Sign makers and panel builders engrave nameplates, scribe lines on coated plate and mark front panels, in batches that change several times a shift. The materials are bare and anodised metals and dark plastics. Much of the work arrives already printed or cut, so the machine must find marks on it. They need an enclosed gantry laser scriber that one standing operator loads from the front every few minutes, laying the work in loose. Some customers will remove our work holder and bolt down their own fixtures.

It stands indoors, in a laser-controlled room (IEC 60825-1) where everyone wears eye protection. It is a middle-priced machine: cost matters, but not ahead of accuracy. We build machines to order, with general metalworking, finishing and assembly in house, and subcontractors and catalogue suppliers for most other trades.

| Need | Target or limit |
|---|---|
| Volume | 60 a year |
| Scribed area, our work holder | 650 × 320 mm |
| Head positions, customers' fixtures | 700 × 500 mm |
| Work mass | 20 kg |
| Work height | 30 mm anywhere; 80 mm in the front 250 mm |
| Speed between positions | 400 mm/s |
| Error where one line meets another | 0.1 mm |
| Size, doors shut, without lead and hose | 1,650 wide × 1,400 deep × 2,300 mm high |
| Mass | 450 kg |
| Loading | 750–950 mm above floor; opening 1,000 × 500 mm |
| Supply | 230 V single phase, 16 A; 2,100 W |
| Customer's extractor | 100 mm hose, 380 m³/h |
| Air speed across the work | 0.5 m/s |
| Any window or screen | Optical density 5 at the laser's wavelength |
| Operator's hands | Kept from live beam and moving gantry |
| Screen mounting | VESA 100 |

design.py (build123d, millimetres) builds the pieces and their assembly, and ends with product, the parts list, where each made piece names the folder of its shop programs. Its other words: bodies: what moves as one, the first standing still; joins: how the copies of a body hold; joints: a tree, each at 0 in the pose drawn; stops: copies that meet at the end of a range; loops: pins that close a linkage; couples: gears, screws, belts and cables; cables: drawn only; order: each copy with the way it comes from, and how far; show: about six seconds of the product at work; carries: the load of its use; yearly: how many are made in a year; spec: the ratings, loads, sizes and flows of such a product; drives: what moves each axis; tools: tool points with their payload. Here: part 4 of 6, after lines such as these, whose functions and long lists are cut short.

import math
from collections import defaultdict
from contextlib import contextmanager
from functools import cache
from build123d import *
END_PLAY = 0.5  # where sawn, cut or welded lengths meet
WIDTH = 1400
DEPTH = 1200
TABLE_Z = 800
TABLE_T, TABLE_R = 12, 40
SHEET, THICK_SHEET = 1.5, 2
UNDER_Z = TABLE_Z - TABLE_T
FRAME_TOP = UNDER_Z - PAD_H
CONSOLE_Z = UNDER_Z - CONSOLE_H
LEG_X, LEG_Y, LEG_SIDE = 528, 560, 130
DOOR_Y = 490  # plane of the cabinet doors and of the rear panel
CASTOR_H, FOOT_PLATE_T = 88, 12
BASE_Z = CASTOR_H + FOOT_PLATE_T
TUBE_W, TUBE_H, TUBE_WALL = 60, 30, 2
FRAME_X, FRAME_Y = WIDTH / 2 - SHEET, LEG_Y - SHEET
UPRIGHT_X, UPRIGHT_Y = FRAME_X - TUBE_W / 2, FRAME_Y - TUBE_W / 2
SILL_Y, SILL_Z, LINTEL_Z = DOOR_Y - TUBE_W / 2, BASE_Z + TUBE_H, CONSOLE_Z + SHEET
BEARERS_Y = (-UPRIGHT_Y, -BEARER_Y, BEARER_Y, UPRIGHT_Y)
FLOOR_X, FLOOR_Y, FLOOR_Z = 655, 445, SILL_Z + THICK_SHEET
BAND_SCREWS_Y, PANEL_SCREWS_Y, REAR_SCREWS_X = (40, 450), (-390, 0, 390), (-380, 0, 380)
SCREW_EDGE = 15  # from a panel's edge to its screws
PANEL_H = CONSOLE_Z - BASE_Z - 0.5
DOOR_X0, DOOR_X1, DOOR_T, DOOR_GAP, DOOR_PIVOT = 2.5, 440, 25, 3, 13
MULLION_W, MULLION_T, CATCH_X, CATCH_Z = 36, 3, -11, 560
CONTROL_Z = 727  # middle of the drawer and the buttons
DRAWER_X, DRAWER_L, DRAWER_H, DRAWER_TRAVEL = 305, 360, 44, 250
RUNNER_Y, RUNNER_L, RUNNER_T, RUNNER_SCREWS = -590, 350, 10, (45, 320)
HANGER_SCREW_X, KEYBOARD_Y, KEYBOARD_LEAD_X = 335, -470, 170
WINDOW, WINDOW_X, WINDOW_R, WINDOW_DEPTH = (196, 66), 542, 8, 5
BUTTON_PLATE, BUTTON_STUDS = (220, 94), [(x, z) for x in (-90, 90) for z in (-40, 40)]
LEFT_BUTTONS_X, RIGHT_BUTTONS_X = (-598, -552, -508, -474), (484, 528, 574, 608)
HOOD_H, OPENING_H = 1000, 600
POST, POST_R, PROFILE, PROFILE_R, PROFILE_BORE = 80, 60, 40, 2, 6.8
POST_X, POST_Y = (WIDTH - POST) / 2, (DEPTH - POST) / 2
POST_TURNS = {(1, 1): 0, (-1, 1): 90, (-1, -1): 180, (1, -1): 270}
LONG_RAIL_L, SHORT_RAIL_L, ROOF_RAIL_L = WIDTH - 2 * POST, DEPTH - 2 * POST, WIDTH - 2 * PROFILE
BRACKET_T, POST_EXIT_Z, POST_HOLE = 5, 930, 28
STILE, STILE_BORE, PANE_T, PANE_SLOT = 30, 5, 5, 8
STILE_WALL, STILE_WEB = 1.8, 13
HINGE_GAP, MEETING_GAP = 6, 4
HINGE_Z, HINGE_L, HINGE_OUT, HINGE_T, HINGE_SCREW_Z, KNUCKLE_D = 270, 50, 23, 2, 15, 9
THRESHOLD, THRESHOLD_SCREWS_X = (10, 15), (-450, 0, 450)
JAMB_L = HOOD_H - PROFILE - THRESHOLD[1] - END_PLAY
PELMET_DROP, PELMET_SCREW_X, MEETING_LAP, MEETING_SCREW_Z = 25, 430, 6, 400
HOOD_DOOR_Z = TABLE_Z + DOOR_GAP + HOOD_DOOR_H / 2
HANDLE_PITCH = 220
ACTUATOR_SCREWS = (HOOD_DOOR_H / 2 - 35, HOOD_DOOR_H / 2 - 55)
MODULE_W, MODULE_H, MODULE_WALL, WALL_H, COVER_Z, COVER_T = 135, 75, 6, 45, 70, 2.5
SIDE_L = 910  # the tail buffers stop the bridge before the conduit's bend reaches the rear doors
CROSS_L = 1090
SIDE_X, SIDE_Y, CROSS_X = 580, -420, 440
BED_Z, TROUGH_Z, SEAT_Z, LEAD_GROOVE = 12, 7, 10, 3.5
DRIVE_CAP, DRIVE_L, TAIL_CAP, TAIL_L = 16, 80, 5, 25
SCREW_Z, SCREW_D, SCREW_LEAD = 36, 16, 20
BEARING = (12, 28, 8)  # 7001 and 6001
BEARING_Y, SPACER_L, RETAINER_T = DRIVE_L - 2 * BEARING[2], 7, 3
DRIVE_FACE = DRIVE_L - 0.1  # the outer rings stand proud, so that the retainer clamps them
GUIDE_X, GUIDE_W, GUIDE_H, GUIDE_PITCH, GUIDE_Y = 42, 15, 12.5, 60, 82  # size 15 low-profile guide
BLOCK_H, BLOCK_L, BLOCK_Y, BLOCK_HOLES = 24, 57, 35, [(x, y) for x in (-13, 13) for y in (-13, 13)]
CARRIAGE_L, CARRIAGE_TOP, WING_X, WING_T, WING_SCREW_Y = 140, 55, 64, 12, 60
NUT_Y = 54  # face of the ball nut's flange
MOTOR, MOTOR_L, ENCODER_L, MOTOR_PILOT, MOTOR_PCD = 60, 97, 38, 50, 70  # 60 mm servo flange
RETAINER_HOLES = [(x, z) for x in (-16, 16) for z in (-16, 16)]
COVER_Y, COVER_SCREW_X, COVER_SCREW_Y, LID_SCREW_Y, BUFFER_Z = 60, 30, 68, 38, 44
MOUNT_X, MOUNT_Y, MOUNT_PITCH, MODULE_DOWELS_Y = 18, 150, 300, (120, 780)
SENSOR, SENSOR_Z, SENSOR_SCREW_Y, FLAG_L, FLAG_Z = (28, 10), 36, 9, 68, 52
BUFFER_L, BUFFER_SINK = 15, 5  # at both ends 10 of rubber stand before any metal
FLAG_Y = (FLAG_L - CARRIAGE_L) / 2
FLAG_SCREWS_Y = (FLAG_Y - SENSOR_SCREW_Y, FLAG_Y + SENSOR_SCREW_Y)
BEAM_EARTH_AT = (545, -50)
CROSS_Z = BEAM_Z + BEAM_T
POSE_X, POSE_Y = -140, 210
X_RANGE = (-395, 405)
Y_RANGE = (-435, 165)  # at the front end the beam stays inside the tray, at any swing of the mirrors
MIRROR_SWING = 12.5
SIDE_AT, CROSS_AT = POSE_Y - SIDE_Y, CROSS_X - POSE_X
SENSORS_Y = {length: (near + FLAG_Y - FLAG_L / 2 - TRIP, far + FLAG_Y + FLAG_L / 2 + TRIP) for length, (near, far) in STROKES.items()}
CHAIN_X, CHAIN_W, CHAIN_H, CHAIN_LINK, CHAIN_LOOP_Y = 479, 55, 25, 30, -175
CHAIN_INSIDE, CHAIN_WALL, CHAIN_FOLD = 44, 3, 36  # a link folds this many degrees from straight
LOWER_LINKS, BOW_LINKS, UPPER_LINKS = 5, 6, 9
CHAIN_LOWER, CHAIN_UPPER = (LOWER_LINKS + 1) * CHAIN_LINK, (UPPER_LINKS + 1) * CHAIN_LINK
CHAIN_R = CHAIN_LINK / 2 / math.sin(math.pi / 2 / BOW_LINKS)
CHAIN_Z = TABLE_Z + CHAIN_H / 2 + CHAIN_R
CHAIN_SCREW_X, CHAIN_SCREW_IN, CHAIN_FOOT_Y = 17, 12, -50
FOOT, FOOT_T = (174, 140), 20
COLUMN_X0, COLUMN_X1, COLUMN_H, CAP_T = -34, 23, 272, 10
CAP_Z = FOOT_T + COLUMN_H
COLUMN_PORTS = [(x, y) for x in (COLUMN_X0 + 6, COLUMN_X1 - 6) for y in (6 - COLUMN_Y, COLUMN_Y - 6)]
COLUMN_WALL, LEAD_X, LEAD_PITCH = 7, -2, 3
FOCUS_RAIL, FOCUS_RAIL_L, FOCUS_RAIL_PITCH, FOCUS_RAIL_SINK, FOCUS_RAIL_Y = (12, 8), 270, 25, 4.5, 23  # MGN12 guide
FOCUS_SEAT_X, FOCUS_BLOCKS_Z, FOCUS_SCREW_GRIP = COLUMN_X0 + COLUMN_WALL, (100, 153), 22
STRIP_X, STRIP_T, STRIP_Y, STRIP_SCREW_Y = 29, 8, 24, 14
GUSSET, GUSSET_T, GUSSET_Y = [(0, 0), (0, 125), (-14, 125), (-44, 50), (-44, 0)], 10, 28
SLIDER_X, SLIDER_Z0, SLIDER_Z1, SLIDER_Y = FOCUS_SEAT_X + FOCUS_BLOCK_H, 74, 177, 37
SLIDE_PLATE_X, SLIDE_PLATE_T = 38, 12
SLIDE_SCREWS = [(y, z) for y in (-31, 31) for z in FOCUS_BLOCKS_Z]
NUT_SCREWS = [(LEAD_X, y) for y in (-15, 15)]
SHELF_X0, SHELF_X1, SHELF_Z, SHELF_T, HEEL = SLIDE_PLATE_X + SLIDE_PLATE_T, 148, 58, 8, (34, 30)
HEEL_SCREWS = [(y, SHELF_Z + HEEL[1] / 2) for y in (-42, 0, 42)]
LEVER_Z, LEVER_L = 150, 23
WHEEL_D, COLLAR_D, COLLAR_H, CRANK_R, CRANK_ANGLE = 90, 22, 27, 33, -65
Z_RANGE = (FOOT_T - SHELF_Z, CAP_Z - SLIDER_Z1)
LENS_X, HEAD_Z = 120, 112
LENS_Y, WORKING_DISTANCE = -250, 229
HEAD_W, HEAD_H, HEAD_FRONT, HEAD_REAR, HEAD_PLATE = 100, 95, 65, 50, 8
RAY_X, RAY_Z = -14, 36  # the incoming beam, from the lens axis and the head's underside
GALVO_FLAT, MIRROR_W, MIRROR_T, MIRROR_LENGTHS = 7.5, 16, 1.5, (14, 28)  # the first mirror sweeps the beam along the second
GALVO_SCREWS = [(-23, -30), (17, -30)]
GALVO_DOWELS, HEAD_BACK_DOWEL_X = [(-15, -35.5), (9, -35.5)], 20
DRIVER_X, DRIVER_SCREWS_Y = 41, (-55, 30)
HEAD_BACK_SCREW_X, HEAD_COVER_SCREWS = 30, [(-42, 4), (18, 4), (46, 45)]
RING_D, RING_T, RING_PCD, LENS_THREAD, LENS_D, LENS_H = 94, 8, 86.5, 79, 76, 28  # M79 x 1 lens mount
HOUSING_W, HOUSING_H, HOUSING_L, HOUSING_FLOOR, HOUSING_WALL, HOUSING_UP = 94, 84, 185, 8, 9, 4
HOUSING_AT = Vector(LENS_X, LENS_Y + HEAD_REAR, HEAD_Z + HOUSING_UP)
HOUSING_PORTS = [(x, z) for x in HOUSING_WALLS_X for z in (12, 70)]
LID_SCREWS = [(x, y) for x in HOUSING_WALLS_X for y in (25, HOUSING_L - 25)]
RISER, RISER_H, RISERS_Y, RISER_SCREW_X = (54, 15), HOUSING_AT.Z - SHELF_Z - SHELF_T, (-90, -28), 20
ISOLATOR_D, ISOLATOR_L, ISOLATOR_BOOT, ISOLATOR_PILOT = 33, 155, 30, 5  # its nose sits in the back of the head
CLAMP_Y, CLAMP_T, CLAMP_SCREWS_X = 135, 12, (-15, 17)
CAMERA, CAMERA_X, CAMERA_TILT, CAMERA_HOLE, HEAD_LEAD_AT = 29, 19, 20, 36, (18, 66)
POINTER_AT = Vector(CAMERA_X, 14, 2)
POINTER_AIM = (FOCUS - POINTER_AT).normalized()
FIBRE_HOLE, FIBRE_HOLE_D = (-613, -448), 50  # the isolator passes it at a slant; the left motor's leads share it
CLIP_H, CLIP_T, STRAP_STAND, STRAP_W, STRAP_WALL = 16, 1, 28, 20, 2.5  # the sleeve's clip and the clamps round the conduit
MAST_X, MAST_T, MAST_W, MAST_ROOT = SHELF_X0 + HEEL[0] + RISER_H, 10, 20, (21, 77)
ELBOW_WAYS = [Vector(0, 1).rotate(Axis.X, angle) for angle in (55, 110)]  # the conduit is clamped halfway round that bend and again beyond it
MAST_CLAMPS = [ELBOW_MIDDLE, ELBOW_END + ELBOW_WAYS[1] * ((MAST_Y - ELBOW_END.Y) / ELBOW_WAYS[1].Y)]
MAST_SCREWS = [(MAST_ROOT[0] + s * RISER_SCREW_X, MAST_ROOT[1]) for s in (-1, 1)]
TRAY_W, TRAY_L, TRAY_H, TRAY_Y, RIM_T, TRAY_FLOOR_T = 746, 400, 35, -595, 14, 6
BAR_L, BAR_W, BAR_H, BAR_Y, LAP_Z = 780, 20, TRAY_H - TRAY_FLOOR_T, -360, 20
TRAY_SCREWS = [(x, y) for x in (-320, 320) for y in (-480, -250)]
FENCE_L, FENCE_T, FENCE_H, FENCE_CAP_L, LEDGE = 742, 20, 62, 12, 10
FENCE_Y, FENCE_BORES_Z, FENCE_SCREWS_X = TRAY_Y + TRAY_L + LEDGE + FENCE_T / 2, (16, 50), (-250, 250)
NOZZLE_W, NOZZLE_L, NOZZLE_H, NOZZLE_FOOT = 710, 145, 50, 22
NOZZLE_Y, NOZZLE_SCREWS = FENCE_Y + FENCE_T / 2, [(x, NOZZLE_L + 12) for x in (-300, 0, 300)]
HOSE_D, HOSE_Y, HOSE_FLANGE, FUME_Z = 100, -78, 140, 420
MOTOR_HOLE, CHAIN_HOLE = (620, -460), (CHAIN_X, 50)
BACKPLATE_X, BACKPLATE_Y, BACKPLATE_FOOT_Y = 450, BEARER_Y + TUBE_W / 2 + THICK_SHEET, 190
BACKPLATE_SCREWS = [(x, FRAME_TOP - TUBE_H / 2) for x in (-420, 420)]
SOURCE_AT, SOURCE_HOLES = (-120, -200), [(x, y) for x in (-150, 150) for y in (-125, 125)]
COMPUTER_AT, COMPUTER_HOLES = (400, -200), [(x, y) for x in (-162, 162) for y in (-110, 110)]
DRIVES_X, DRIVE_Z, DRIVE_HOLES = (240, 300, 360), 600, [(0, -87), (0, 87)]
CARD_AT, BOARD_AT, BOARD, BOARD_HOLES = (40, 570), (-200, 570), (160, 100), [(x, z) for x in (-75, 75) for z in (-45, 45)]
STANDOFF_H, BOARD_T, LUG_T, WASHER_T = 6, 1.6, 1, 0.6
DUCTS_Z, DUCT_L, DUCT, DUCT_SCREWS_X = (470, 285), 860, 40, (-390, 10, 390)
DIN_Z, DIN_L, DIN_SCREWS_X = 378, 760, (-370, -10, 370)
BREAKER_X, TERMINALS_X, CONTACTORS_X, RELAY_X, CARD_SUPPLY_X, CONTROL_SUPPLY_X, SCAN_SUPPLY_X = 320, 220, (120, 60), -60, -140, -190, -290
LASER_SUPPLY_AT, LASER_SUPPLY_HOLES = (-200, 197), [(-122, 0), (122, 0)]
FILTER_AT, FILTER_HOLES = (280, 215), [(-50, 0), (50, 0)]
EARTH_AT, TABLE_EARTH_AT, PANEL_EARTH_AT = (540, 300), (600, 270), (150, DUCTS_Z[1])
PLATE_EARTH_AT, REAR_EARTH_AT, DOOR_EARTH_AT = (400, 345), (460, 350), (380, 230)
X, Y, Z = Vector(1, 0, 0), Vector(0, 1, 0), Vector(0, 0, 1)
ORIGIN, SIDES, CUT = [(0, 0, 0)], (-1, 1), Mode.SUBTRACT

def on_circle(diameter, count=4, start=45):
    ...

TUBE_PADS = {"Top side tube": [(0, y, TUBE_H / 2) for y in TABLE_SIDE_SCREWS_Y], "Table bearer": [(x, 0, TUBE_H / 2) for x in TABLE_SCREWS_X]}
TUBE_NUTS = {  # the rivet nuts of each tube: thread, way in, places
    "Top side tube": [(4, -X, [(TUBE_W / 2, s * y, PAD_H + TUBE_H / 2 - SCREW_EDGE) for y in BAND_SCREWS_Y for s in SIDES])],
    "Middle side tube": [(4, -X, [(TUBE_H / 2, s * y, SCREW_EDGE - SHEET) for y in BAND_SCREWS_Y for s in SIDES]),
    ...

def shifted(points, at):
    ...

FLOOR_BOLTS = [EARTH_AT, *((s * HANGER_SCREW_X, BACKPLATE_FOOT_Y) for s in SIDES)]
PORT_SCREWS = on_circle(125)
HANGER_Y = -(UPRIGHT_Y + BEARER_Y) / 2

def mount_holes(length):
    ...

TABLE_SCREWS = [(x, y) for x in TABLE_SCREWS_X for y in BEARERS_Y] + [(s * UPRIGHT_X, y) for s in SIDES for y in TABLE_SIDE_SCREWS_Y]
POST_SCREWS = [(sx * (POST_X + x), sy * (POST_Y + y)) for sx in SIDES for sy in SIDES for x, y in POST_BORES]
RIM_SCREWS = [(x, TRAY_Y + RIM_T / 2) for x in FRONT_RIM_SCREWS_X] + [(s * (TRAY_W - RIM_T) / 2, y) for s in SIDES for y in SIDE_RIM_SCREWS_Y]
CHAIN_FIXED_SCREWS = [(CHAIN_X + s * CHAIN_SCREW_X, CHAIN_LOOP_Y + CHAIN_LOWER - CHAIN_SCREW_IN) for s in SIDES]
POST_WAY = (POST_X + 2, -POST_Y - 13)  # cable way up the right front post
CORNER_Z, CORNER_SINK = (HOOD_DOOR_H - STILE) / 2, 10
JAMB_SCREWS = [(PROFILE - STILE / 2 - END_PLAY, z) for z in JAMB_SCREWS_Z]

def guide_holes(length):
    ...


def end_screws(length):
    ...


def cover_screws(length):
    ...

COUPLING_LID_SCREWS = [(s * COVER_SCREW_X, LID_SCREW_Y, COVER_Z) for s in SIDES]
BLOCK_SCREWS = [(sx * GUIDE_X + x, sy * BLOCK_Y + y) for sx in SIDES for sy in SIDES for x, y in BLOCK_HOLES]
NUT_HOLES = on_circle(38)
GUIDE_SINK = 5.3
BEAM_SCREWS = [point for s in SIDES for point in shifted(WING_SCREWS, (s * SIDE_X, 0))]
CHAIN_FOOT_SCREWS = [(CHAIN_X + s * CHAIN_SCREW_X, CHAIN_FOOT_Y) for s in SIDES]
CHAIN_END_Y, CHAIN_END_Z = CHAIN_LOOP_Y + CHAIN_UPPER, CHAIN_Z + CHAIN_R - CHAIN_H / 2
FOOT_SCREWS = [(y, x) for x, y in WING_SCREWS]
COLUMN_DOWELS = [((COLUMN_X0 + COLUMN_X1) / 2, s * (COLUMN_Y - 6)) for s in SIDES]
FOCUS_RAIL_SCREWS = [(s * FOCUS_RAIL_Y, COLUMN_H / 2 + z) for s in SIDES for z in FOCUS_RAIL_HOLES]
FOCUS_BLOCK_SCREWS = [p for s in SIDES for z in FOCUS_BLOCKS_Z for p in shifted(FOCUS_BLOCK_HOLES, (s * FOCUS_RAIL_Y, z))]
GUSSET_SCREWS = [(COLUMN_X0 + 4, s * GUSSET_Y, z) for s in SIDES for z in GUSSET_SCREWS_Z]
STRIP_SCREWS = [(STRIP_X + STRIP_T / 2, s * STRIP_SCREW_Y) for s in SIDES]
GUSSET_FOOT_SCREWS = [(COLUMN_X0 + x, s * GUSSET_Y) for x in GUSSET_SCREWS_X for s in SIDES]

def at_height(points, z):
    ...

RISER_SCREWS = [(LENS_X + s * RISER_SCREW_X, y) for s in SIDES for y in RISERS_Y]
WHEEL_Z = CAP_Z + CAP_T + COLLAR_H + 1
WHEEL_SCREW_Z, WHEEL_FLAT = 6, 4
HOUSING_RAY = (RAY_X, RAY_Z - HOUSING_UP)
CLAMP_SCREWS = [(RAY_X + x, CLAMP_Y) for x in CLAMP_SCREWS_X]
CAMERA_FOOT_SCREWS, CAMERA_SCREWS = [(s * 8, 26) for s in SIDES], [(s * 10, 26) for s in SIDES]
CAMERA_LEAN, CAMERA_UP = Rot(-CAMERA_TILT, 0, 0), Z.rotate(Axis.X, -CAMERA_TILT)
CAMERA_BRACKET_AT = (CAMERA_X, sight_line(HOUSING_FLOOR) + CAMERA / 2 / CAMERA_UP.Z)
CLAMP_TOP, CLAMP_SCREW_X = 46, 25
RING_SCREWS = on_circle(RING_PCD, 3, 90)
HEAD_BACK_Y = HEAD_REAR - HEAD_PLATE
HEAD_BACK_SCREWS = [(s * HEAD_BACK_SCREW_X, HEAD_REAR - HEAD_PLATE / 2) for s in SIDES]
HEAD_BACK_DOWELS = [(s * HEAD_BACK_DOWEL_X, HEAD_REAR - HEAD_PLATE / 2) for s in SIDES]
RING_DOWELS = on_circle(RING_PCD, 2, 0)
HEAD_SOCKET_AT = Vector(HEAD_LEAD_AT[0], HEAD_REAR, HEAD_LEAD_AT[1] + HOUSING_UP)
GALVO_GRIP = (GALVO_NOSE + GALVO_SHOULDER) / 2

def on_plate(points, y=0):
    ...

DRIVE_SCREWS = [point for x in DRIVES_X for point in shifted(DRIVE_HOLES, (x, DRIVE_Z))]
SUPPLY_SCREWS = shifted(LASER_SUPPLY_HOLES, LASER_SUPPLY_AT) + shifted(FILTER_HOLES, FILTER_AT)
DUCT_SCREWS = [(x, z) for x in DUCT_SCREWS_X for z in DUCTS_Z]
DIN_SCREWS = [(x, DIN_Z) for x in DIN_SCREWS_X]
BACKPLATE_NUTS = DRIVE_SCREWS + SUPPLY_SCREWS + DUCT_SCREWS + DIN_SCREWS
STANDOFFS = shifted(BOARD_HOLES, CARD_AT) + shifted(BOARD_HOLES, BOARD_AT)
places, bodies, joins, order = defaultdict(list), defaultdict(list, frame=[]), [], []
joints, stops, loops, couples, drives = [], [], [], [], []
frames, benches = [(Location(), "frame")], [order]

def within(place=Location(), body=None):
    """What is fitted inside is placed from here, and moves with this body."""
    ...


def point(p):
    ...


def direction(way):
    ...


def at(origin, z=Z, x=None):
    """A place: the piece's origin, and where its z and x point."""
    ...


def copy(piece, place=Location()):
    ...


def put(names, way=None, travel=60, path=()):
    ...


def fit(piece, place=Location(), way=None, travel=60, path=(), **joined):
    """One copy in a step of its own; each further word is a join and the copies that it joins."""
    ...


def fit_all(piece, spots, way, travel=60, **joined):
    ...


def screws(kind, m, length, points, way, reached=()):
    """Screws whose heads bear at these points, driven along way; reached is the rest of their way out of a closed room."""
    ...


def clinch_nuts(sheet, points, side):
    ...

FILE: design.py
@contextmanager
def aside(name, way=None, travel=60, path=()):
    """A group that is built on the bench, and then put in as one."""
    benches.append([])
    yield
    steps = benches.pop()
    benches[-1].append({"group": name, "steps": steps})
    put(["@" + name], way, travel, path)


def joint(name, kind, on, moves, origin, axis, **more):
    joints.append({"name": name, "type": kind, "on": on, "moves": moves, "at": point(origin), "axis": direction(axis), **more})


def swing(u, v, radius, half):
    """How far a door opens until its face, half before the pivot, meets a round whose middle is u beside and v before the pivot."""
    return round(math.degrees(math.atan2(u, v) + math.acos((half + radius) / math.hypot(u, v))) - 0.05, 1)


def build_frame():
    uprights, tubes = {}, {}
    for s in SIDES:
        with aside(f"frame side {(s + 3) // 2}", X * s, 100):
            ends = [fit("Upright", Pos(s * UPRIGHT_X, -UPRIGHT_Y, BASE_Z))]
            tubes[s] = [fit(piece, at((s * x, 0, z), Z, X * s), Y, weld=ends) for piece, x, z in (
                ("Bottom side tube", UPRIGHT_X, BASE_Z + TUBE_H / 2), ("Middle side tube", FRAME_X - TUBE_H / 2, LINTEL_Z), ("Top side tube", UPRIGHT_X, FRAME_TOP - TUBE_H / 2))]
            ends.append(fit("Upright", Pos(s * UPRIGHT_X, UPRIGHT_Y, BASE_Z), Y, weld=tubes[s]))
            for e, upright in zip(SIDES, ends):
                uprights[s, e] = upright
                fit("Foot plate", Pos(s * UPRIGHT_X, e * UPRIGHT_Y, CASTOR_H), -Z, weld=[upright])
    bottom, middle, top = zip(*tubes.values())  # MAG welds throughout
    sills = [fit(piece, Pos(0, y, SILL_Z - TUBE_H / 2), Z, weld=bottom) for piece, y in (("Sill", -SILL_Y), ("Floor bearer", 0), ("Rear sill", SILL_Y))]
    with aside("cabinet floor", path=[Z * 100, X * 1400]), within(Pos(0, 0, SILL_Z)):
        floor = fit("Cabinet floor", weld=[*bottom, sills[0], sills[2]])  # stitch welds
        clinch_nuts(floor, shifted(SOURCE_HOLES, SOURCE_AT) + shifted(COMPUTER_HOLES, COMPUTER_AT), -Z)
    lintel = fit("Lintel", Pos(0, -SILL_Y, LINTEL_Z + TUBE_H / 2), path=[Z * -100, Y * 400, X * 1500], weld=middle)
    fit("Rear lintel", Pos(0, SILL_Y, CONSOLE_Z - TUBE_H / 2), path=[Z * -100, Y * -400, X * 1500], weld=middle)
    fit("Mullion", at((0, DOOR_T + MULLION_T - DOOR_Y, SILL_Z), -Y), -Y, 120, weld=[sills[0], lintel])
    for y in BEARERS_Y:
        fit("Table bearer", Pos(0, y, FRAME_TOP - TUBE_H / 2), Z, weld=[uprights[s, y // UPRIGHT_Y] for s in SIDES] if abs(y) == UPRIGHT_Y else top)
    for (s, e), upright in uprights.items():
        fit("Leg", at((s * LEG_X, e * LEG_Y, BASE_Z + PANEL_H / 2), Y * -e, X * s), Y * e, 160, weld=[upright])
    for piece, points in TUBE_PADS.items():
        for k, place in enumerate(places[piece]):
            fit_all("Table pad", [place * Pos(p) for p in points], Z, weld=f"{piece}-{k + 1}")
    for piece, rows in TUBE_NUTS.items():  # after coating
        for k, place in enumerate(places[piece]):
            with within(place):
                for m, way, points in rows:
                    fit_all(f"Rivet nut M{m}", [at(p, way) for p in points], -way, 20, crimp=f"{piece}-{k + 1}")  # upset blind with a pulling tool
    fit_all("Castor", [at((s * UPRIGHT_X, e * UPRIGHT_Y, CASTOR_H), Z, X * -e) for s, e in uprights], -Z)


def earth_lug():
    """The coat is masked here, and the toothed washer bites into the bare metal under the lug."""
    fit("Toothed washer", way=Z)
    fit("Earth lug", Pos(0, 0, WASHER_T), Z)


def earth_point(spot, side=Z):
    with within(at(spot, side)):
        earth_lug()
        screws("Button", 5, 10, [(0, 0, LUG_T + WASHER_T)], -Z)


def earth_bolt(place, t=SHEET, stud_in=None):
    """A lug on a sheet, under a nut; the bolt comes from behind, or is a flush stud where that face shows."""
    with within(place):
        if stud_in:
            fit("Earth stud", Pos(0, 0, -t), -Z, press=[stud_in])
        else:
            screws("Button", 5, 10, [(0, 0, -t)], Z)
        earth_lug()
        fit("Hex nut", Pos(0, 0, LUG_T + WASHER_T), Z)


def build_control_bay():
    fit("Laser source", Pos(*SOURCE_AT, FLOOR_Z), path=[Z * 20, X * -900])
    screws("Cap", 4, 10, at_height(shifted(SOURCE_HOLES, SOURCE_AT), FLOOR_Z + 6), -Z)
    fit("Computer", Pos(*COMPUTER_AT, FLOOR_Z), path=[Z * 20, X * 600])
    screws("Button", 4, 6, at_height(shifted(COMPUTER_HOLES, COMPUTER_AT), FLOOR_Z + 2), -Z)
    earth_point((*EARTH_AT, FLOOR_Z))
    with aside("backplate", path=[Y * 60, Z * 700]), within(Pos(0, BACKPLATE_Y, 0)):
        backplate = fit("Backplate", at((0, 0, FLOOR_Z), -Y))
        fit_all("Standoff", [at(p, Y) for p in on_plate(STANDOFFS, -THICK_SHEET)], -Y, press=backplate)
        clinch_nuts(backplate, on_plate(BACKPLATE_NUTS, -THICK_SHEET), -Y)
        fit_all("Servo drive", [Pos(x, 0, DRIVE_Z) for x in DRIVES_X], Y)
        ducts = fit_all("Wire duct", [Pos(0, 0, z) for z in DUCTS_Z], Y)
        for piece, (x, z) in (("Laser supply", LASER_SUPPLY_AT), ("Mains filter", FILTER_AT)):
            fit(piece, Pos(x, 0, z), Y)
        screws("Button", 4, 6, on_plate(DRIVE_SCREWS + DUCT_SCREWS + SUPPLY_SCREWS, 2), -Y)
        rail = fit("DIN rail", Pos(0, 0, DIN_Z), Y)
        screws("Button", 4, 6, on_plate(DIN_SCREWS, 1), -Y)
        for piece, x in (("Scanner supply", SCAN_SUPPLY_X), ("Control supply", CONTROL_SUPPLY_X), ("Card supply", CARD_SUPPLY_X), ("Safety relay", RELAY_X),
                         ("Contactor", CONTACTORS_X[1]), ("Contactor", CONTACTORS_X[0]), ("Terminal block", TERMINALS_X), ("Breaker", BREAKER_X)):
            fit(piece, Pos(x, 0, DIN_Z), X, 520 - x, clamp=[rail])
        earth_bolt(at(*on_plate([PLATE_EARTH_AT]), Y, Z), THICK_SHEET)
        for piece, (x, z) in (("Marking card", CARD_AT), ("Interface board", BOARD_AT)):
            fit(piece, at((x, STANDOFF_H, z), Y, -X), Y)
        screws("Button", 3, 6, on_plate(STANDOFFS, STANDOFF_H + BOARD_T), -Y)
        for duct, z in zip(ducts, DUCTS_Z):
            fit("Duct cover", Pos(0, 0, z), Y, snap=[duct])
    screws("Button", 5, 10, at_height(FLOOR_BOLTS[1:], FLOOR_Z + THICK_SHEET), -Z)
    screws("Button", 5, 16, on_plate(BACKPLATE_SCREWS, BACKPLATE_Y), -Y)
    fit_all("Hex nut", [at(p, -Z) for p in at_height(FLOOR_BOLTS, SILL_Z)], -Z)
    fit("Door catch", at((CATCH_X, DOOR_T - DOOR_Y, CATCH_Z), -Y), -Y)
    screws("Button", 4, 8, [(CATCH_X, DOOR_T + MULLION_T - DOOR_Y, CATCH_Z + s * 14) for s in SIDES], -Y)


def flush_pull(place, panel):
    cup, _ = put([copy("Pull cup", place), copy("Pull frame", place)], -Y)
    joins.append([cup, panel, "snap"])


BUTTON_Y = SHEET + WINDOW_DEPTH - DEPTH / 2


def build_console():
    for s in SIDES:
        with aside(f"runner {(s + 3) // 2}", path=[Z * -5, Y * 200, Z * -200, X * s * 500]):
            fit("Drawer hanger", at((s * (DRAWER_X + RUNNER_T), HANGER_Y, FRAME_TOP - TUBE_H), -Z, X * s))
            place = at((s * DRAWER_X, RUNNER_Y, CONTROL_Z), Z * s, X * s)
            with within(body="drawer"):
                bar = copy("Runner bar", place)
            runner = put([copy("Runner channel", place), bar], X * -s)
            screws("Button", 4, 6, [(s * (DRAWER_X + RUNNER_T + THICK_SHEET), RUNNER_Y + y, CONTROL_Z) for y in RUNNER_SCREWS], X * -s)
        screws("Button", 5, 16, [(s * HANGER_SCREW_X, y, FRAME_TOP - TUBE_H - THICK_SHEET) for y in BEARERS_Y[:2]], Z)
    with aside("console", -Y, 650):
        console = fit("Console", Pos(0, 0, CONSOLE_Z))
        studs = [p for s in SIDES for p in shifted(BUTTON_STUDS, (s * WINDOW_X, CONTROL_Z))]
        fit_all("Plate stud", [at(p, Y) for p in on_plate(studs, -DEPTH / 2)], -Y, press=console)
        for s, piece in zip(SIDES, ("Left button plate", "Right button plate")):
            fit("Window frame", at((s * WINDOW_X, BUTTON_Y, CONTROL_Z), -Y), Y)
            fit(piece, at((s * WINDOW_X, BUTTON_Y + SHEET, CONTROL_Z), -Y), Y)
        fit_all("Plate nut", [at(p, Y) for p in on_plate(studs, BUTTON_Y + SHEET)], Y)
        controls = (("Stop button", "Stop mushroom"), ("Button body", "Green cap"), ("Button body", "Red cap"), ("Key switch",),
                    ("Twin button", "On key", "Off key"), ("Button body", "Green cap"), ("Button body", "Amber cap"), ("USB port", "USB insert"))
        for x, parts in zip(LEFT_BUTTONS_X + RIGHT_BUTTONS_X, controls):
            put([copy(piece, at((x, BUTTON_Y, CONTROL_Z), -Y, -X if piece == "Off key" else X)) for piece in parts], -Y)
            fit("Button nut", at((x, BUTTON_Y + SHEET, CONTROL_Z), Y, Z), Y)
        joins.append(["USB insert-1", "USB port-1", "press"])  # sold as one socket
    fit("Rear band", at((0, 0, CONSOLE_Z), Z, -X), Y, 650)
    for s in SIDES:
        screws("Button", 4, 12, [(s * WIDTH / 2, e * y, z) for e in SIDES for y in BAND_SCREWS_Y for z in (CONSOLE_Z + SCREW_EDGE, UNDER_Z - SCREW_EDGE)], X * -s)
    with within(body="drawer"):
        with aside("drawer", -Y, 420):
            drawer = fit("Drawer", Pos(0, SHEET - DEPTH / 2, CONTROL_Z - DRAWER_H / 2))
            front = fit("Drawer front", at((0, SHEET - DEPTH / 2, CONTROL_Z), -Y), -Y, weld=[drawer])  # spot welds
            flush_pull(at((0, -DEPTH / 2, CONTROL_Z), -Y), front)
            fit("Rubber grommet", at((KEYBOARD_LEAD_X, SHEET + DRAWER_L - DEPTH / 2, CONTROL_Z), -Y), Y, snap=[drawer])
        for s in SIDES:
            for y, e in zip(RUNNER_SCREWS, SIDES):
                screws("Button", 4, 6, [(s * (DRAWER_X - SHEET), RUNNER_Y + y, CONTROL_Z)], X * s, [Y * -e * 60, Z * 150])
        fit("Keyboard", Pos(0, KEYBOARD_Y, CONTROL_Z - DRAWER_H / 2 + SHEET), path=[Z * 5, Y * 100, Z * 150], rests=[drawer])
    joint("drawer", "slide", "frame", "drawer", (0, RUNNER_Y, CONTROL_Z), -Y, range=[0, DRAWER_TRAVEL])
    stops.extend({"joint": "drawer", "at": end, "between": runner} for end in (0, DRAWER_TRAVEL))


def build_table():
    with aside("table", Z, 100), within(Pos(0, 0, TABLE_Z)):
        table = fit("Table")
        fit("Post bush", Pos(*POST_WAY), Z, press=[table])
        fit_all("Post", [Pos(sx * POST_X, sy * POST_Y) * Rot(0, 0, turn) for (sx, sy), turn in POST_TURNS.items()], Z)
        screws("Cap", 8, 30, at_height(POST_SCREWS, -TABLE_T), Z)
        fit("Hose flange", at((0, HOSE_Y, -TABLE_T), -Z), -Z)
        screws("Button", 4, 12, at_height(shifted(PORT_SCREWS, (0, HOSE_Y)), -TABLE_T - 3), Z)
        fit_all("Dowel", [Pos(s * SIDE_X, SIDE_Y + y, -10) for s in SIDES for y in MODULE_DOWELS_Y], Z, press=table)
        earth_point((*TABLE_EARTH_AT, -TABLE_T), -Z)
        fit_all("Grommet", [Pos(*p) for p in (CHAIN_HOLE, MOTOR_HOLE)], Z, snap=table)
        fit("Fibre bush", Pos(*FIBRE_HOLE), Z, snap=[table])
    screws("Cap", 5, 20, at_height(TABLE_SCREWS, TABLE_Z - 5.5), -Z)


def bearing(kind, place, turning, way, travel=60):
    """Both rings of a ball bearing: the inner one turns with its shaft."""
    with within(body=turning):
        inner = copy(f"{kind} inner ring", place)
    return put([inner, copy(f"{kind} outer ring", place)], way, travel)


def build_module(name, kind, length, position, axis, carried, lead_side):
    """One ball-screw module with its motor, bolted down and covered."""
    spindle, fixed, along = f"{name} screw", frames[-1][1], lambda y: at((0, y, SCREW_Z), Y)
    with aside(f"{name} module", Z, HOOD_H + 20):
        fit(f"{kind} base")
        fit_all(f"{kind} guide rail", [Pos(s * GUIDE_X, 0, SEAT_Z) for s in SIDES], Z)
        screws("Cap", 4, 16, [(s * GUIDE_X, y, SEAT_Z + GUIDE_H - GUIDE_SINK) for s in SIDES for y in guide_holes(length)], -Z)
        with within(body=carried):
            for e in SIDES:
                fit_all("Guide block", [Pos(s * GUIDE_X, position + e * BLOCK_Y, SEAT_Z) for s in SIDES], Y, length - position + 80)
        with aside(f"{name} spindle", Z, 100):
            with within(body=spindle):
                screw = copy(f"{kind} ball screw", along(0))
            with within(body=carried):
                _, ball_nut = put([screw, copy("Ball nut", along(position + NUT_Y))])
                carriage = fit("Carriage", Pos(0, position, 0), -Y, position + 80)
                screws("Cap", 5, 20, [(x, position + NUT_Y + 10, SCREW_Z + z) for x, z in NUT_HOLES], -Y)
            with aside(f"{name} drive end", -Y, 100):
                fit("Drive block")
                for y in (BEARING_Y, BEARING_Y + BEARING[2]):
                    bearing("Thrust", along(y), spindle, Y)
                fit("Retainer", along(DRIVE_L), Y)
                screws("Button", 4, 10, [(x, DRIVE_L + RETAINER_T, SCREW_Z + z) for x, z in RETAINER_HOLES], -Y)
                fit_all("Buffer", [at((s * GUIDE_X, DRIVE_FACE, BUFFER_Z), Y) for s in SIDES], Y)
            with within(body=spindle):
                fit("Bearing spacer", along(BEARING_Y - SPACER_L), -Y, 80)
                fit("Screw lock nut", along(BEARING_Y - SPACER_L - 6), -Y, 80)
                coupling = fit("Coupling", along(DRIVE_CAP), -Y, 80, clamp=[screw])
            with aside(f"{name} tail end", Y):
                fit("Tail block", at((0, length, 0), Z, -X))
                inner, _ = bearing("Bearing", along(length - TAIL_L), spindle, -Y)
                joins.append([inner, screw, "press"])
                fit_all("Buffer", [at((s * GUIDE_X, length - TAIL_L + BUFFER_SINK, BUFFER_Z), -Y) for s in SIDES], -Y)
        screws("Cap", 5, 16, at_height(end_screws(length), 5.5), Z)
        out = X * lead_side
        with within(Pos(0, position, 0), carried):
            screws("Cap", 4, 20, at_height(BLOCK_SCREWS, SEAT_Z + BLOCK_H + 16), -Z)
            wing = out * (WING_X + WING_T / 2) + Z * FLAG_Z
            fit("Sensor flag", at(wing + Y * FLAG_Y, out, Y * lead_side), out)
            screws("Button", 3, 6, [wing + out * SHEET + Y * y for y in FLAG_SCREWS_Y], -out)
        sensors = [out * MODULE_W / 2 + Vector(0, y, SENSOR_Z) for y in SENSORS_Y[length]]
        fit_all("Limit sensor", [at(p, out, Y) for p in sensors], out)
        screws("Cap", 3, 12, [p + out * 7 + Y * e * SENSOR_SCREW_Y for p in sensors for e in SIDES], -out)
        motor = at((0, 0, SCREW_Z), Y, out)
        with within(body=spindle):
            rotor = copy("Servo rotor", motor)
        stator, *_ = put([copy("Servo stator", motor), rotor, copy("Servo encoder", motor)], -Y)
        joins.append([coupling, rotor, "clamp"])
        screws("Cap", 5, 16, [(x, -8, SCREW_Z + z) for x, z in on_circle(MOTOR_PCD)], Y)
    screws("Cap", 6, 16, at_height(mount_holes(length), TROUGH_Z), -Z)
    fit(f"{kind} cover", way=Z)
    fit("Coupling lid", way=Z)
    screws("Button", 4, 10, cover_screws(length) + COUPLING_LID_SCREWS, -Z)
    joint(spindle, "hinge", fixed, spindle, (0, DRIVE_L, SCREW_Z), Y)
    couples.append({"follows": spindle, "drive": axis, "ratio": (1 if axis == "x" else -1) * 360 / SCREW_LEAD, "between": [screw, ball_nut], "unit": True})
    drives.append({"joint": axis, "by": [stator, rotor], "rated": 360, "peak": 1075, "speed": 500, "brake": False})  # 2 pi x 1.27 N m x 0.9 / 20 mm
    return carriage


def build_gantry():
    joint("y", "slide", "frame", "bridge", (0, POSE_Y, TABLE_Z + SCREW_Z), Y, range=list(Y_RANGE))
    joint("x", "slide", "bridge", "column", (POSE_X, POSE_Y, CROSS_Z + SCREW_Z), X, range=list(X_RANGE))
    for s, name in zip(SIDES, ("left", "right")):
        with within(Pos(s * SIDE_X, SIDE_Y, TABLE_Z)):
            carriage = build_module(name, "Side", SIDE_L, SIDE_AT, "y", "bridge", s)
            if s < 0:
                with within(body="bridge"):
                    fit("Dowel", Pos(WING_X, SIDE_AT, MODULE_H - 8), Z, press=[carriage])
    with within(Pos(0, POSE_Y, CROSS_Z), "bridge"):
        beam = fit("Beam", way=Z)
        screws("Cap", 5, 20, at_height(BEAM_SCREWS, -6), -Z)
        fit_all("Dowel", [Pos(CROSS_X - y, 0, -10) for y in MODULE_DOWELS_Y], Z, press=beam)
        with within(Pos(CROSS_X, 0, 0) * Rot(0, 0, 90)):
            carriage = build_module("cross", "Cross", CROSS_L, CROSS_AT, "x", "column", -1)
            with within(body="column"):
                fit_all("Dowel", [Pos(s * WING_X, CROSS_AT, MODULE_H - 8) for s in SIDES], Z, press=carriage)
        earth_point(BEAM_EARTH_AT)
        with aside("chain bracket", Z), within(Pos(CHAIN_X, 0, 0)):
            under = [(s * CHAIN_SCREW_X, CHAIN_END_Y - POSE_Y - CHAIN_SCREW_IN, CHAIN_END_Z - CROSS_Z - THICK_SHEET) for s in SIDES]
            clinch_nuts(fit("Chain bracket"), under, -Z)
        screws("Button", 4, 10, at_height(CHAIN_FOOT_SCREWS, THICK_SHEET), -Z)


LINKS = [f"chain link {k + 1}" for k in range(LOWER_LINKS + BOW_LINKS + UPPER_LINKS)]


def chain_folds(y):
    """How far each link is folded against the one before it, with the bridge at y: the bow rolls half as far as the bridge."""
    rolled = LOWER_LINKS - y / 2 / CHAIN_LINK
    headings = [180 * min(1, max(0, (k - 0.5 - rolled) / BOW_LINKS)) for k in range(len(LINKS) + 1)]
    return {link: round(b - a, 3) for link, a, b in zip(LINKS, headings, headings[1:])}


def build_chain():
    fixed = Pos(CHAIN_X, CHAIN_LOOP_Y + CHAIN_LOWER, CHAIN_Z - CHAIN_R)
    moving = Pos(CHAIN_X, CHAIN_END_Y - CHAIN_LINK, CHAIN_Z + CHAIN_R) * Rot(180, 0, 0)
    fit("Chain end", fixed, Z)
    screws("Button", 4, 12, at_height(CHAIN_FIXED_SCREWS, TABLE_Z + CHAIN_WALL), -Z)
    with within(body="bridge"):
        fit("Moving chain end", moving, Z)
        screws("Button", 4, 8, [(CHAIN_X + s * CHAIN_SCREW_X, CHAIN_END_Y - CHAIN_SCREW_IN, CHAIN_END_Z + CHAIN_WALL) for s in SIDES], -Z)
    place, before, links = fixed, "frame", []
    for name, fold in chain_folds(0).items():
        place = place * Pos(0, -CHAIN_LINK, 0) * Rot(-fold, 0, 0)
        with within(place, name):
            links.append(copy("Chain link"))
            joint(name, "hinge", before, name, (0, 0, 0), -X, range=[-fold, CHAIN_FOLD - fold], limp=True)
        before = name
    order.extend({"put": links[k::2], "in_place": "opened"} for k in (0, 1))  # the ears spring over the pins
    loops.append({"between": [before, "bridge"], "at": point(moving.position), "axis": direction(X)})


def build_column():
    lead = Vector(LEAD_X, 0, 0)
    with aside("column", Z, 60):
        foot = fit("Column foot")
        fit("Foot bush", Pos(lead + Z * (FOOT_T - 8)), Z, press=[foot])
        fit_all("Dowel", [Pos(*p, FOOT_T - 10) for p in COLUMN_DOWELS], Z, press=foot)
        with aside("column body", Z), within(Pos(0, 0, FOOT_T)):
            fit("Column")
            fit_all("Gusset", [Pos(COLUMN_X0, s * GUSSET_Y, 0) for s in SIDES], -X)
            screws("Button", 5, 12, GUSSET_SCREWS, -X)
            fit_all("Focus rail", [at((FOCUS_SEAT_X, s * FOCUS_RAIL_Y, COLUMN_H / 2), X) for s in SIDES], X)
            screws("Cap", 3, 10, [(FOCUS_SEAT_X + FOCUS_RAIL[1] - FOCUS_RAIL_SINK, y, z) for y, z in FOCUS_RAIL_SCREWS], -X)
        screws("Cap", 5, 20, at_height(COLUMN_PORTS + GUSSET_FOOT_SCREWS, 10), Z)
        with within(body="head"):
            for z in FOCUS_BLOCKS_Z:
                fit_all("Focus block", [at((FOCUS_SEAT_X, s * FOCUS_RAIL_Y, z), X) for s in SIDES], Z, 300)
        with aside("slider", Z, 300), within(body="head"):
            slider = fit("Slider", Pos(0, 0, SLIDER_Z0))
            lead_nut = fit("Lead nut", Pos(lead + Z * SLIDER_Z0), -Z)
            screws("Cap", 4, 12, at_height(NUT_SCREWS, SLIDER_Z0 - 5), Z)
            with within(body="handwheel"):
                screw = fit("Lead screw", Pos(lead + Z * FOOT_T) * Rot(0, 0, CRANK_ANGLE), Z, 200)
        with within(body="head"):
            screws("Cap", 3, 25, [(SLIDER_X + FOCUS_SCREW_GRIP, y, z) for y, z in FOCUS_BLOCK_SCREWS], -X)
        strip = fit("Scale strip", at((STRIP_X, 0, FOOT_T), X, Y), X)
        screws("Cap", 4, 16, at_height(STRIP_SCREWS, 12), Z)
        with aside("column cap", Z, 80):
            cap = fit("Column cap", Pos(0, 0, CAP_Z))
            inner, outer = bearing("Bearing", Pos(lead + Z * CAP_Z), "handwheel", -Z)
            joins.extend([[inner, screw, "press"], [outer, cap, "press"]])
        screws("Cap", 5, 16, at_height(COLUMN_PORTS, CAP_Z + CAP_T - 5.5), -Z)
        screws("Cap", 4, 16, at_height(STRIP_SCREWS, CAP_Z + CAP_T - 4.5), -Z)
        with within(Pos(lead + Z * WHEEL_Z) * Rot(0, 0, CRANK_ANGLE), "handwheel"):
            fit("Wheel collar", Pos(0, 0, -COLLAR_H), Z)
            fit("Handwheel", way=Z)
            screws("Set", 5, 10, [(0, WHEEL_FLAT + 10, WHEEL_SCREW_Z)], -Y)
    screws("Cap", 5, 20, at_height(FOOT_SCREWS, FOOT_T - 10), -Z)
    with within(body="head"):
        with aside("shelf", X):
            fit("Slide plate", Pos(SLIDE_PLATE_X, 0, SHELF_Z))
            shelf = fit("Shelf", Pos(SHELF_X0, 0, SHELF_Z), X)
            screws("Cap", 5, 16, [(SLIDE_PLATE_X + 5.5, y, z) for y, z in HEEL_SCREWS], X)
        screws("Cap", 5, 16, [(SHELF_X0 - 5.5, y, z) for y, z in SLIDE_SCREWS], -X)
    with within(body="clamp lever"):
        lever = fit("Clamp lever", Pos(STRIP_X + STRIP_T, 0, LEVER_Z), X)
    loosened = {"focus clamp": 90}
    joint("focus", "slide", "column", "head", lead + Z * SLIDER_Z0, Z, range=list(Z_RANGE), after=loosened, holds_by=[lever, strip])
    joint("handwheel", "hinge", "column", "handwheel", lead + Z * CAP_Z, -Z, range=[end * 360 / LEAD_PITCH for end in Z_RANGE], after=loosened, holds_by=[screw, lead_nut])
    joint("focus clamp", "screw", "head", "clamp lever", (SHELF_X0, 0, LEVER_Z), X, range=[0, 360 * (SHELF_X0 - STRIP_X - STRIP_T)], pitch=1, comes_out=True)
    couples.append({"follows": "focus", "drive": "handwheel", "ratio": LEAD_PITCH / 360, "between": [lead_nut, screw], "unit": True})
    stops.extend([{"joint": "focus", "at": Z_RANGE[0], "between": [shelf, foot]}, {"joint": "focus", "at": Z_RANGE[1], "between": [slider, cap]},
                  {"joint": "focus clamp", "at": 0, "between": [lever, strip]}])


def conduit_gland(place, wall):
    """Wall and nut go over the isolator; the gland closes round the leads afterwards."""
    with within(place):
        fit("Conduit nut", at((0, 0, -wall), -Z), -Z)
        fit("Conduit gland", way=Z)

def build_beam_housing():
    fit_all("Riser", [Pos(LENS_X, y, SHELF_Z + SHELF_T) for y in RISERS_Y], Z)
    with aside("beam housing", X, 100), within(Pos(HOUSING_AT)):
        fit("Beam housing")
        clamp = fit("Isolator clamp", Pos(RAY_X, CLAMP_Y, HOUSING_FLOOR), Z, 100)
        screws("Cap", 4, 14, CLAMP_SCREWS, Z)
        with aside("camera", CAMERA_UP, 140), within(Pos(*CAMERA_BRACKET_AT, HOUSING_FLOOR)):
            fit("Camera bracket")
            with within(CAMERA_LEAN):
                fit("Camera", Pos(0, -CAMERA / 2, 0), -Y)
                screws("Button", 3, 6, on_plate(CAMERA_SCREWS, THICK_SHEET), -Y)
        screws("Button", 4, 8, at_height(shifted(CAMERA_FOOT_SCREWS, CAMERA_BRACKET_AT), HOUSING_FLOOR + THICK_SHEET), -Z)
        fit("Pointer", at(POINTER_AT, POINTER_AIM, POINTER_AIM.cross(Y)), POINTER_AIM)
    screws("Cap", 5, 65, at_height(RISER_SCREWS, HOUSING_AT.Z + HOUSING_FLOOR), -Z)
    with within(Pos(LENS_X, LENS_Y, HEAD_Z)):
        with aside("head back", -Y):
            fit("Head back")
            fit("Head socket", at(HEAD_SOCKET_AT, Y), Y)
            fit("Gland nut", at(HEAD_SOCKET_AT - Y * HEAD_PLATE, -Y), -Y)
        screws("Cap", 4, 16, [(x, HEAD_BACK_Y, z + HOUSING_UP) for x, z in HOUSING_PORTS], Y)
    with within(Pos(HOUSING_AT)):
        fit("Isolator", at((RAY_X, -ISOLATOR_PILOT, HOUSING_RAY[1]), Y), Y, 200, clamp=[clamp])
        screws("Cap", 4, 35, [(RAY_X + CLAMP_SCREW_X, CLAMP_Y, HOUSING_FLOOR + CLAMP_TOP)], -Z)
        with aside("housing end", Y):
            fit("Housing end", at((0, HOUSING_L + THICK_SHEET, 0), -Y))
            conduit_gland(at(*on_plate([HOUSING_RAY], HOUSING_L + THICK_SHEET), Y), THICK_SHEET)
        screws("Button", 4, 10, on_plate(HOUSING_PORTS, HOUSING_L + THICK_SHEET), -Y)
        fit("Housing lid", Pos(0, 0, HOUSING_H), Z)
        screws("Button", 3, 8, at_height(LID_SCREWS, HOUSING_H + THICK_SHEET), -Z)


def build_scan_head():
    with within(Pos(LENS_X, LENS_Y, HEAD_Z)):
        with aside("scanner", path=[Z * -6, Y * -130]):
            fit("Galvo block")
            mirrors = (("mirror 1", "Galvo mirror", Vector(RAY_X, 0, RAY_Z), Z, X - Y, X), ("mirror 2", "Long galvo mirror", Vector(0, 0, RAY_Z), -Y, Z - X, -X))
            for name, piece, middle, axis, edge, screw_way in mirrors:
                with within(body=name):
                    rotor = copy(piece, at(middle, axis, edge))
                galvo = put([copy("Galvo motor", at(middle, axis, screw_way.cross(axis))), rotor], axis, 70)
                screws("Set", 4, 8, [middle + axis * GALVO_GRIP - screw_way * (GALVO_FLAT + 8)], screw_way)
                joint(name, "hinge", "head", name, middle + axis * GALVO_GRIP, axis, range=[-MIRROR_SWING, MIRROR_SWING])
                drives.append({"joint": name, "by": galvo, "rated": 0.02, "peak": 0.08, "speed": 1000, "brake": False})
            with aside("head floor", -Z):
                floor = fit("Head floor")
                fit_all("Head dowel", [Pos(*p, 2) for p in HEAD_BACK_DOWELS + GALVO_DOWELS] + [Pos(*p, -4) for p in RING_DOWELS], Z, press=floor)
            screws("Cap", 4, 12, at_height(GALVO_SCREWS, 4.5), Z)
            fit("Lens ring", at((0, 0, 0), -Z, -X), -Z)
            screws("Cap", 3, 12, at_height(RING_SCREWS, HEAD_PLATE - 3.5), -Z)
            fit_all("Galvo driver", [at((s * DRIVER_X, sum(DRIVER_SCREWS_Y) / 2, HEAD_PLATE), Z, X * s) for s in SIDES], Z, 90)
            screws("Cap", 3, 12, [(s * DRIVER_X, y, HEAD_PLATE + 5) for s in SIDES for y in DRIVER_SCREWS_Y], -Z)
        screws("Cap", 4, 16, HEAD_BACK_SCREWS, Z)
        fit("Head seal", way=-Y, travel=130, glue=[floor, "Head back-1"])
        fit("Head cover", at((0, -HEAD_FRONT, HEAD_H), -Z, -X), -Y, 130)
        for s in SIDES:
            screws("Button", 3, 8, [(s * HEAD_W / 2, y, z) for y, z in HEAD_COVER_SCREWS], X * -s)
        fit("Scan lens", at((0, 0, -RING_T), -Z), -Z)


def build_mast():
    fit("Riser", at((MAST_X - RISER_H, *MAST_ROOT), X), X)
    with aside("conduit mast", X):
        fit("Conduit mast", at((MAST_X, 0, 0), X))
        for p, way in zip(MAST_CLAMPS, ELBOW_WAYS):
            fit("Conduit clamp", at(p, X, X.cross(way)), -X)
            screws("Cap", 6, 16, [p + X * (STRAP_STAND + MAST_T)], -X)
    screws("Cap", 5, 70, [(MAST_X + MAST_T, y, z) for y, z in MAST_SCREWS], -X)


def build_tray():
    fit("Tray floor", Pos(0, TRAY_Y, 0), Z)
    screws("Button", 4, 12, at_height(TRAY_SCREWS, TRAY_FLOOR_T - 2.5), -Z)
    fit("Support bar", Pos(0, BAR_Y, TRAY_FLOOR_T), Z)
    fit("Front rim", Pos(0, TRAY_Y + RIM_T / 2, 0), Z)
    fit_all("Side rim", [Pos(s * (TRAY_W - RIM_T) / 2, TRAY_Y, 0) for s in SIDES], Z)
    screws("Cap", 4, 40, at_height(RIM_SCREWS, TRAY_H - 4.5), -Z)
    with aside("fence", Z, 80):
        fit("Fence", Pos(0, FENCE_Y, 0))
        for s in SIDES:
            fit("Fence cap", at((s * FENCE_L / 2, FENCE_Y, 0), Z, X * s), X * s)
            screws("Cap", 5, 16, [(s * (FENCE_L / 2 + FENCE_CAP_L - 5.5), FENCE_Y, z) for z in FENCE_BORES_Z], X * -s)
    screws("Cap", 5, 65, [(x, FENCE_Y, FENCE_H - 6) for x in FENCE_SCREWS_X], -Z)
    fit("Fume nozzle", at((0, NOZZLE_Y, NOZZLE_H), -Z, -X), Z, 80)
    screws("Button", 4, 12, at_height(shifted(NOZZLE_SCREWS, (0, NOZZLE_Y)), SHEET), -Z)


def hinge_leaf(spot, side, in_slot=False):
    """Half a hinge, screwed to the face that lies toward side * x."""
    with within(at(spot, Z * side, X * side)):
        holes = [Vector(HINGE_GAP / 2, -HINGE_OUT, e * HINGE_SCREW_Z) for e in SIDES]
        if in_slot:
            fit_all("Slot nut", [at(p, -X, Z) for p in holes], Z * side, HOOD_H)
        fit("Hinge leaf", way=-X)
        screws("Button", 5, 10, [p - X * HINGE_T for p in holes], X)


POST_HINGES_Z = (HOOD_DOOR_Z - HINGE_Z - HINGE_L, HOOD_DOOR_Z + HINGE_Z + HINGE_L + 0.2)  # the door hangs between them


def build_doorway(kind, span, out, clipped):
    """Threshold, jamb strips and the hinges' fixed halves, drawn as if in the rear wall. One jamb screw also holds the sleeve's clip."""
    y = out - (STILE + THRESHOLD[0]) / 2
    fit(f"{kind} threshold", Pos(0, y, TABLE_Z), Y)
    screws("Cap", 4, 25, [(x, y, TABLE_Z + THRESHOLD[1]) for x in THRESHOLD_SCREWS_X], -Z)
    for s in SIDES:
        with within(at((s * span / 2, out - STILE / 2 - END_PLAY, TABLE_Z + THRESHOLD[1] + JAMB_L / 2), X * -s, -Y)):
            fit_all("Slot nut", [at(p, Z, Y) for p in JAMB_SCREWS], Y * s, HOOD_H)
            fit("Jamb strip", way=-X)
            heads = [Vector(*p, SHEET) for p in JAMB_SCREWS]
            if clipped and s < 0:
                fit("Sleeve clip", Pos(heads[1]), Z)
                heads[1] += Z * CLIP_T
            screws("Button", 5, 10, heads, -Z)
        for z in POST_HINGES_Z:
            hinge_leaf((s * (span - HINGE_GAP) / 2, out + HINGE_OUT, z), s, in_slot=True)


def build_hood_door(side, s, out, width):
    """One leaf, drawn as if in the rear wall; the left leaf is the right one turned upside down, and the right one laps it."""
    name, kind = f"{side} hood door {(s + 3) // 2}", "Rear" if side == "rear" else "Side"
    edge, knuckle, lap = Vector(s * MEETING_GAP / 2, out, HOOD_DOOR_Z), width + HINGE_GAP / 2, SHEET * (s > 0)
    with within(body=name), aside(name, path=[X * -s * 1.8, Y * 120]), within(at(edge, Z * s, X * s)):
        stile = fit("Handle stile", Pos(STILE / 2, 0, 0))
        fit_all(f"{kind} door rail", [at((STILE, 0, e * CORNER_Z), X, Z * -e) for e in SIDES], X)
        screws("Cap", 6, 35, [(CORNER_SINK, 0, e * CORNER_Z) for e in SIDES], X)
        fit(f"{kind} pane", at((0, 0, 0), Y * -s), X, width)
        fit("Hinge stile", at((width - STILE / 2, 0, 0), Z, -X), X)
        screws("Cap", 6, 35, [(width - CORNER_SINK, 0, e * CORNER_Z) for e in SIDES], -X)
        for e in SIDES:
            hinge_leaf((knuckle, HINGE_OUT, e * HINGE_Z), -1)
        if lap:
            fit("Meeting strip", at((STILE / 2, STILE / 2, 0), Y), Y)
            fit_all("Tapping screw", [at((STILE / 2, STILE / 2 + lap, e * MEETING_SCREW_Z), Y) for e in SIDES], Y)
        fit("Door handle", Pos(STILE / 2, STILE / 2 + lap, 0), Y)
        screws("Cap", 6, 35, [(STILE / 2, -STILE_WEB / 2, e * HANDLE_PITCH / 2) for e in SIDES], Y)
        fit("Door magnet", Pos(STILE / 2, -STILE / 2, s * sum(ACTUATOR_SCREWS) / 2), -Y)
        fit_all("Tapping screw", [at((STILE / 2, -STILE / 2 - 2, s * z), -Y) for z in ACTUATOR_SCREWS], -Y)
    pivot = edge + Vector(s * knuckle, HINGE_OUT)
    fit_all("Hinge pin", [Pos(pivot.X, pivot.Y, top + HINGE_L / 2) for top in (HOOD_DOOR_Z - HINGE_Z, POST_HINGES_Z[1])], Z, 2 * HINGE_L + 5)
    wide = swing(HINGE_GAP / 2 + POST - POST_R, PROFILE / 2 - POST_R - HINGE_OUT, POST_R, STILE / 2 - HINGE_OUT)  # it folds right back, onto the post's round
    after = {} if lap else {"after": {f"{side} hood door 2": 30}}
    joint(name, "hinge", "frame", name, pivot, Z * -s, range=[0, wide], holds_by="hand", **after)  # shut, the switch's magnet holds it
    return name, stile


def build_rail(piece, length, top=(), under=(), inner=()):
    """A hood rail along x with its closed face to -y, and its slot nuts."""
    fit(piece)
    for face, spots in ((Z, top), (-Z, under), (Y, inner)):
        if spots:
            fit_all("Slot nut", [at(face * PROFILE / 2 + X * x, face) for x in spots], X, length + 20)


def fit_corner_brackets(length):
    """At both ends of a rail. The outer slot nuts slide into the slots of what the rail joins."""
    for s in SIDES:
        with within(at((s * length / 2, PROFILE / 2, 0), Z * -s, X * -s)):
            fit("Slot nut", at((PROFILE / 2, 0, 0), Y), -X)
            fit("Corner bracket", way=Y)
            screws("Cap", 5, 12, [(PROFILE / 2, BRACKET_T, 0)], -Y)
            screws("Cap", 5, 12, [(BRACKET_T, PROFILE / 2, 0)], -X)
            fit("Slot nut", at((0, PROFILE / 2, 0), X, Y if length == ROOF_RAIL_L else Z), -X)
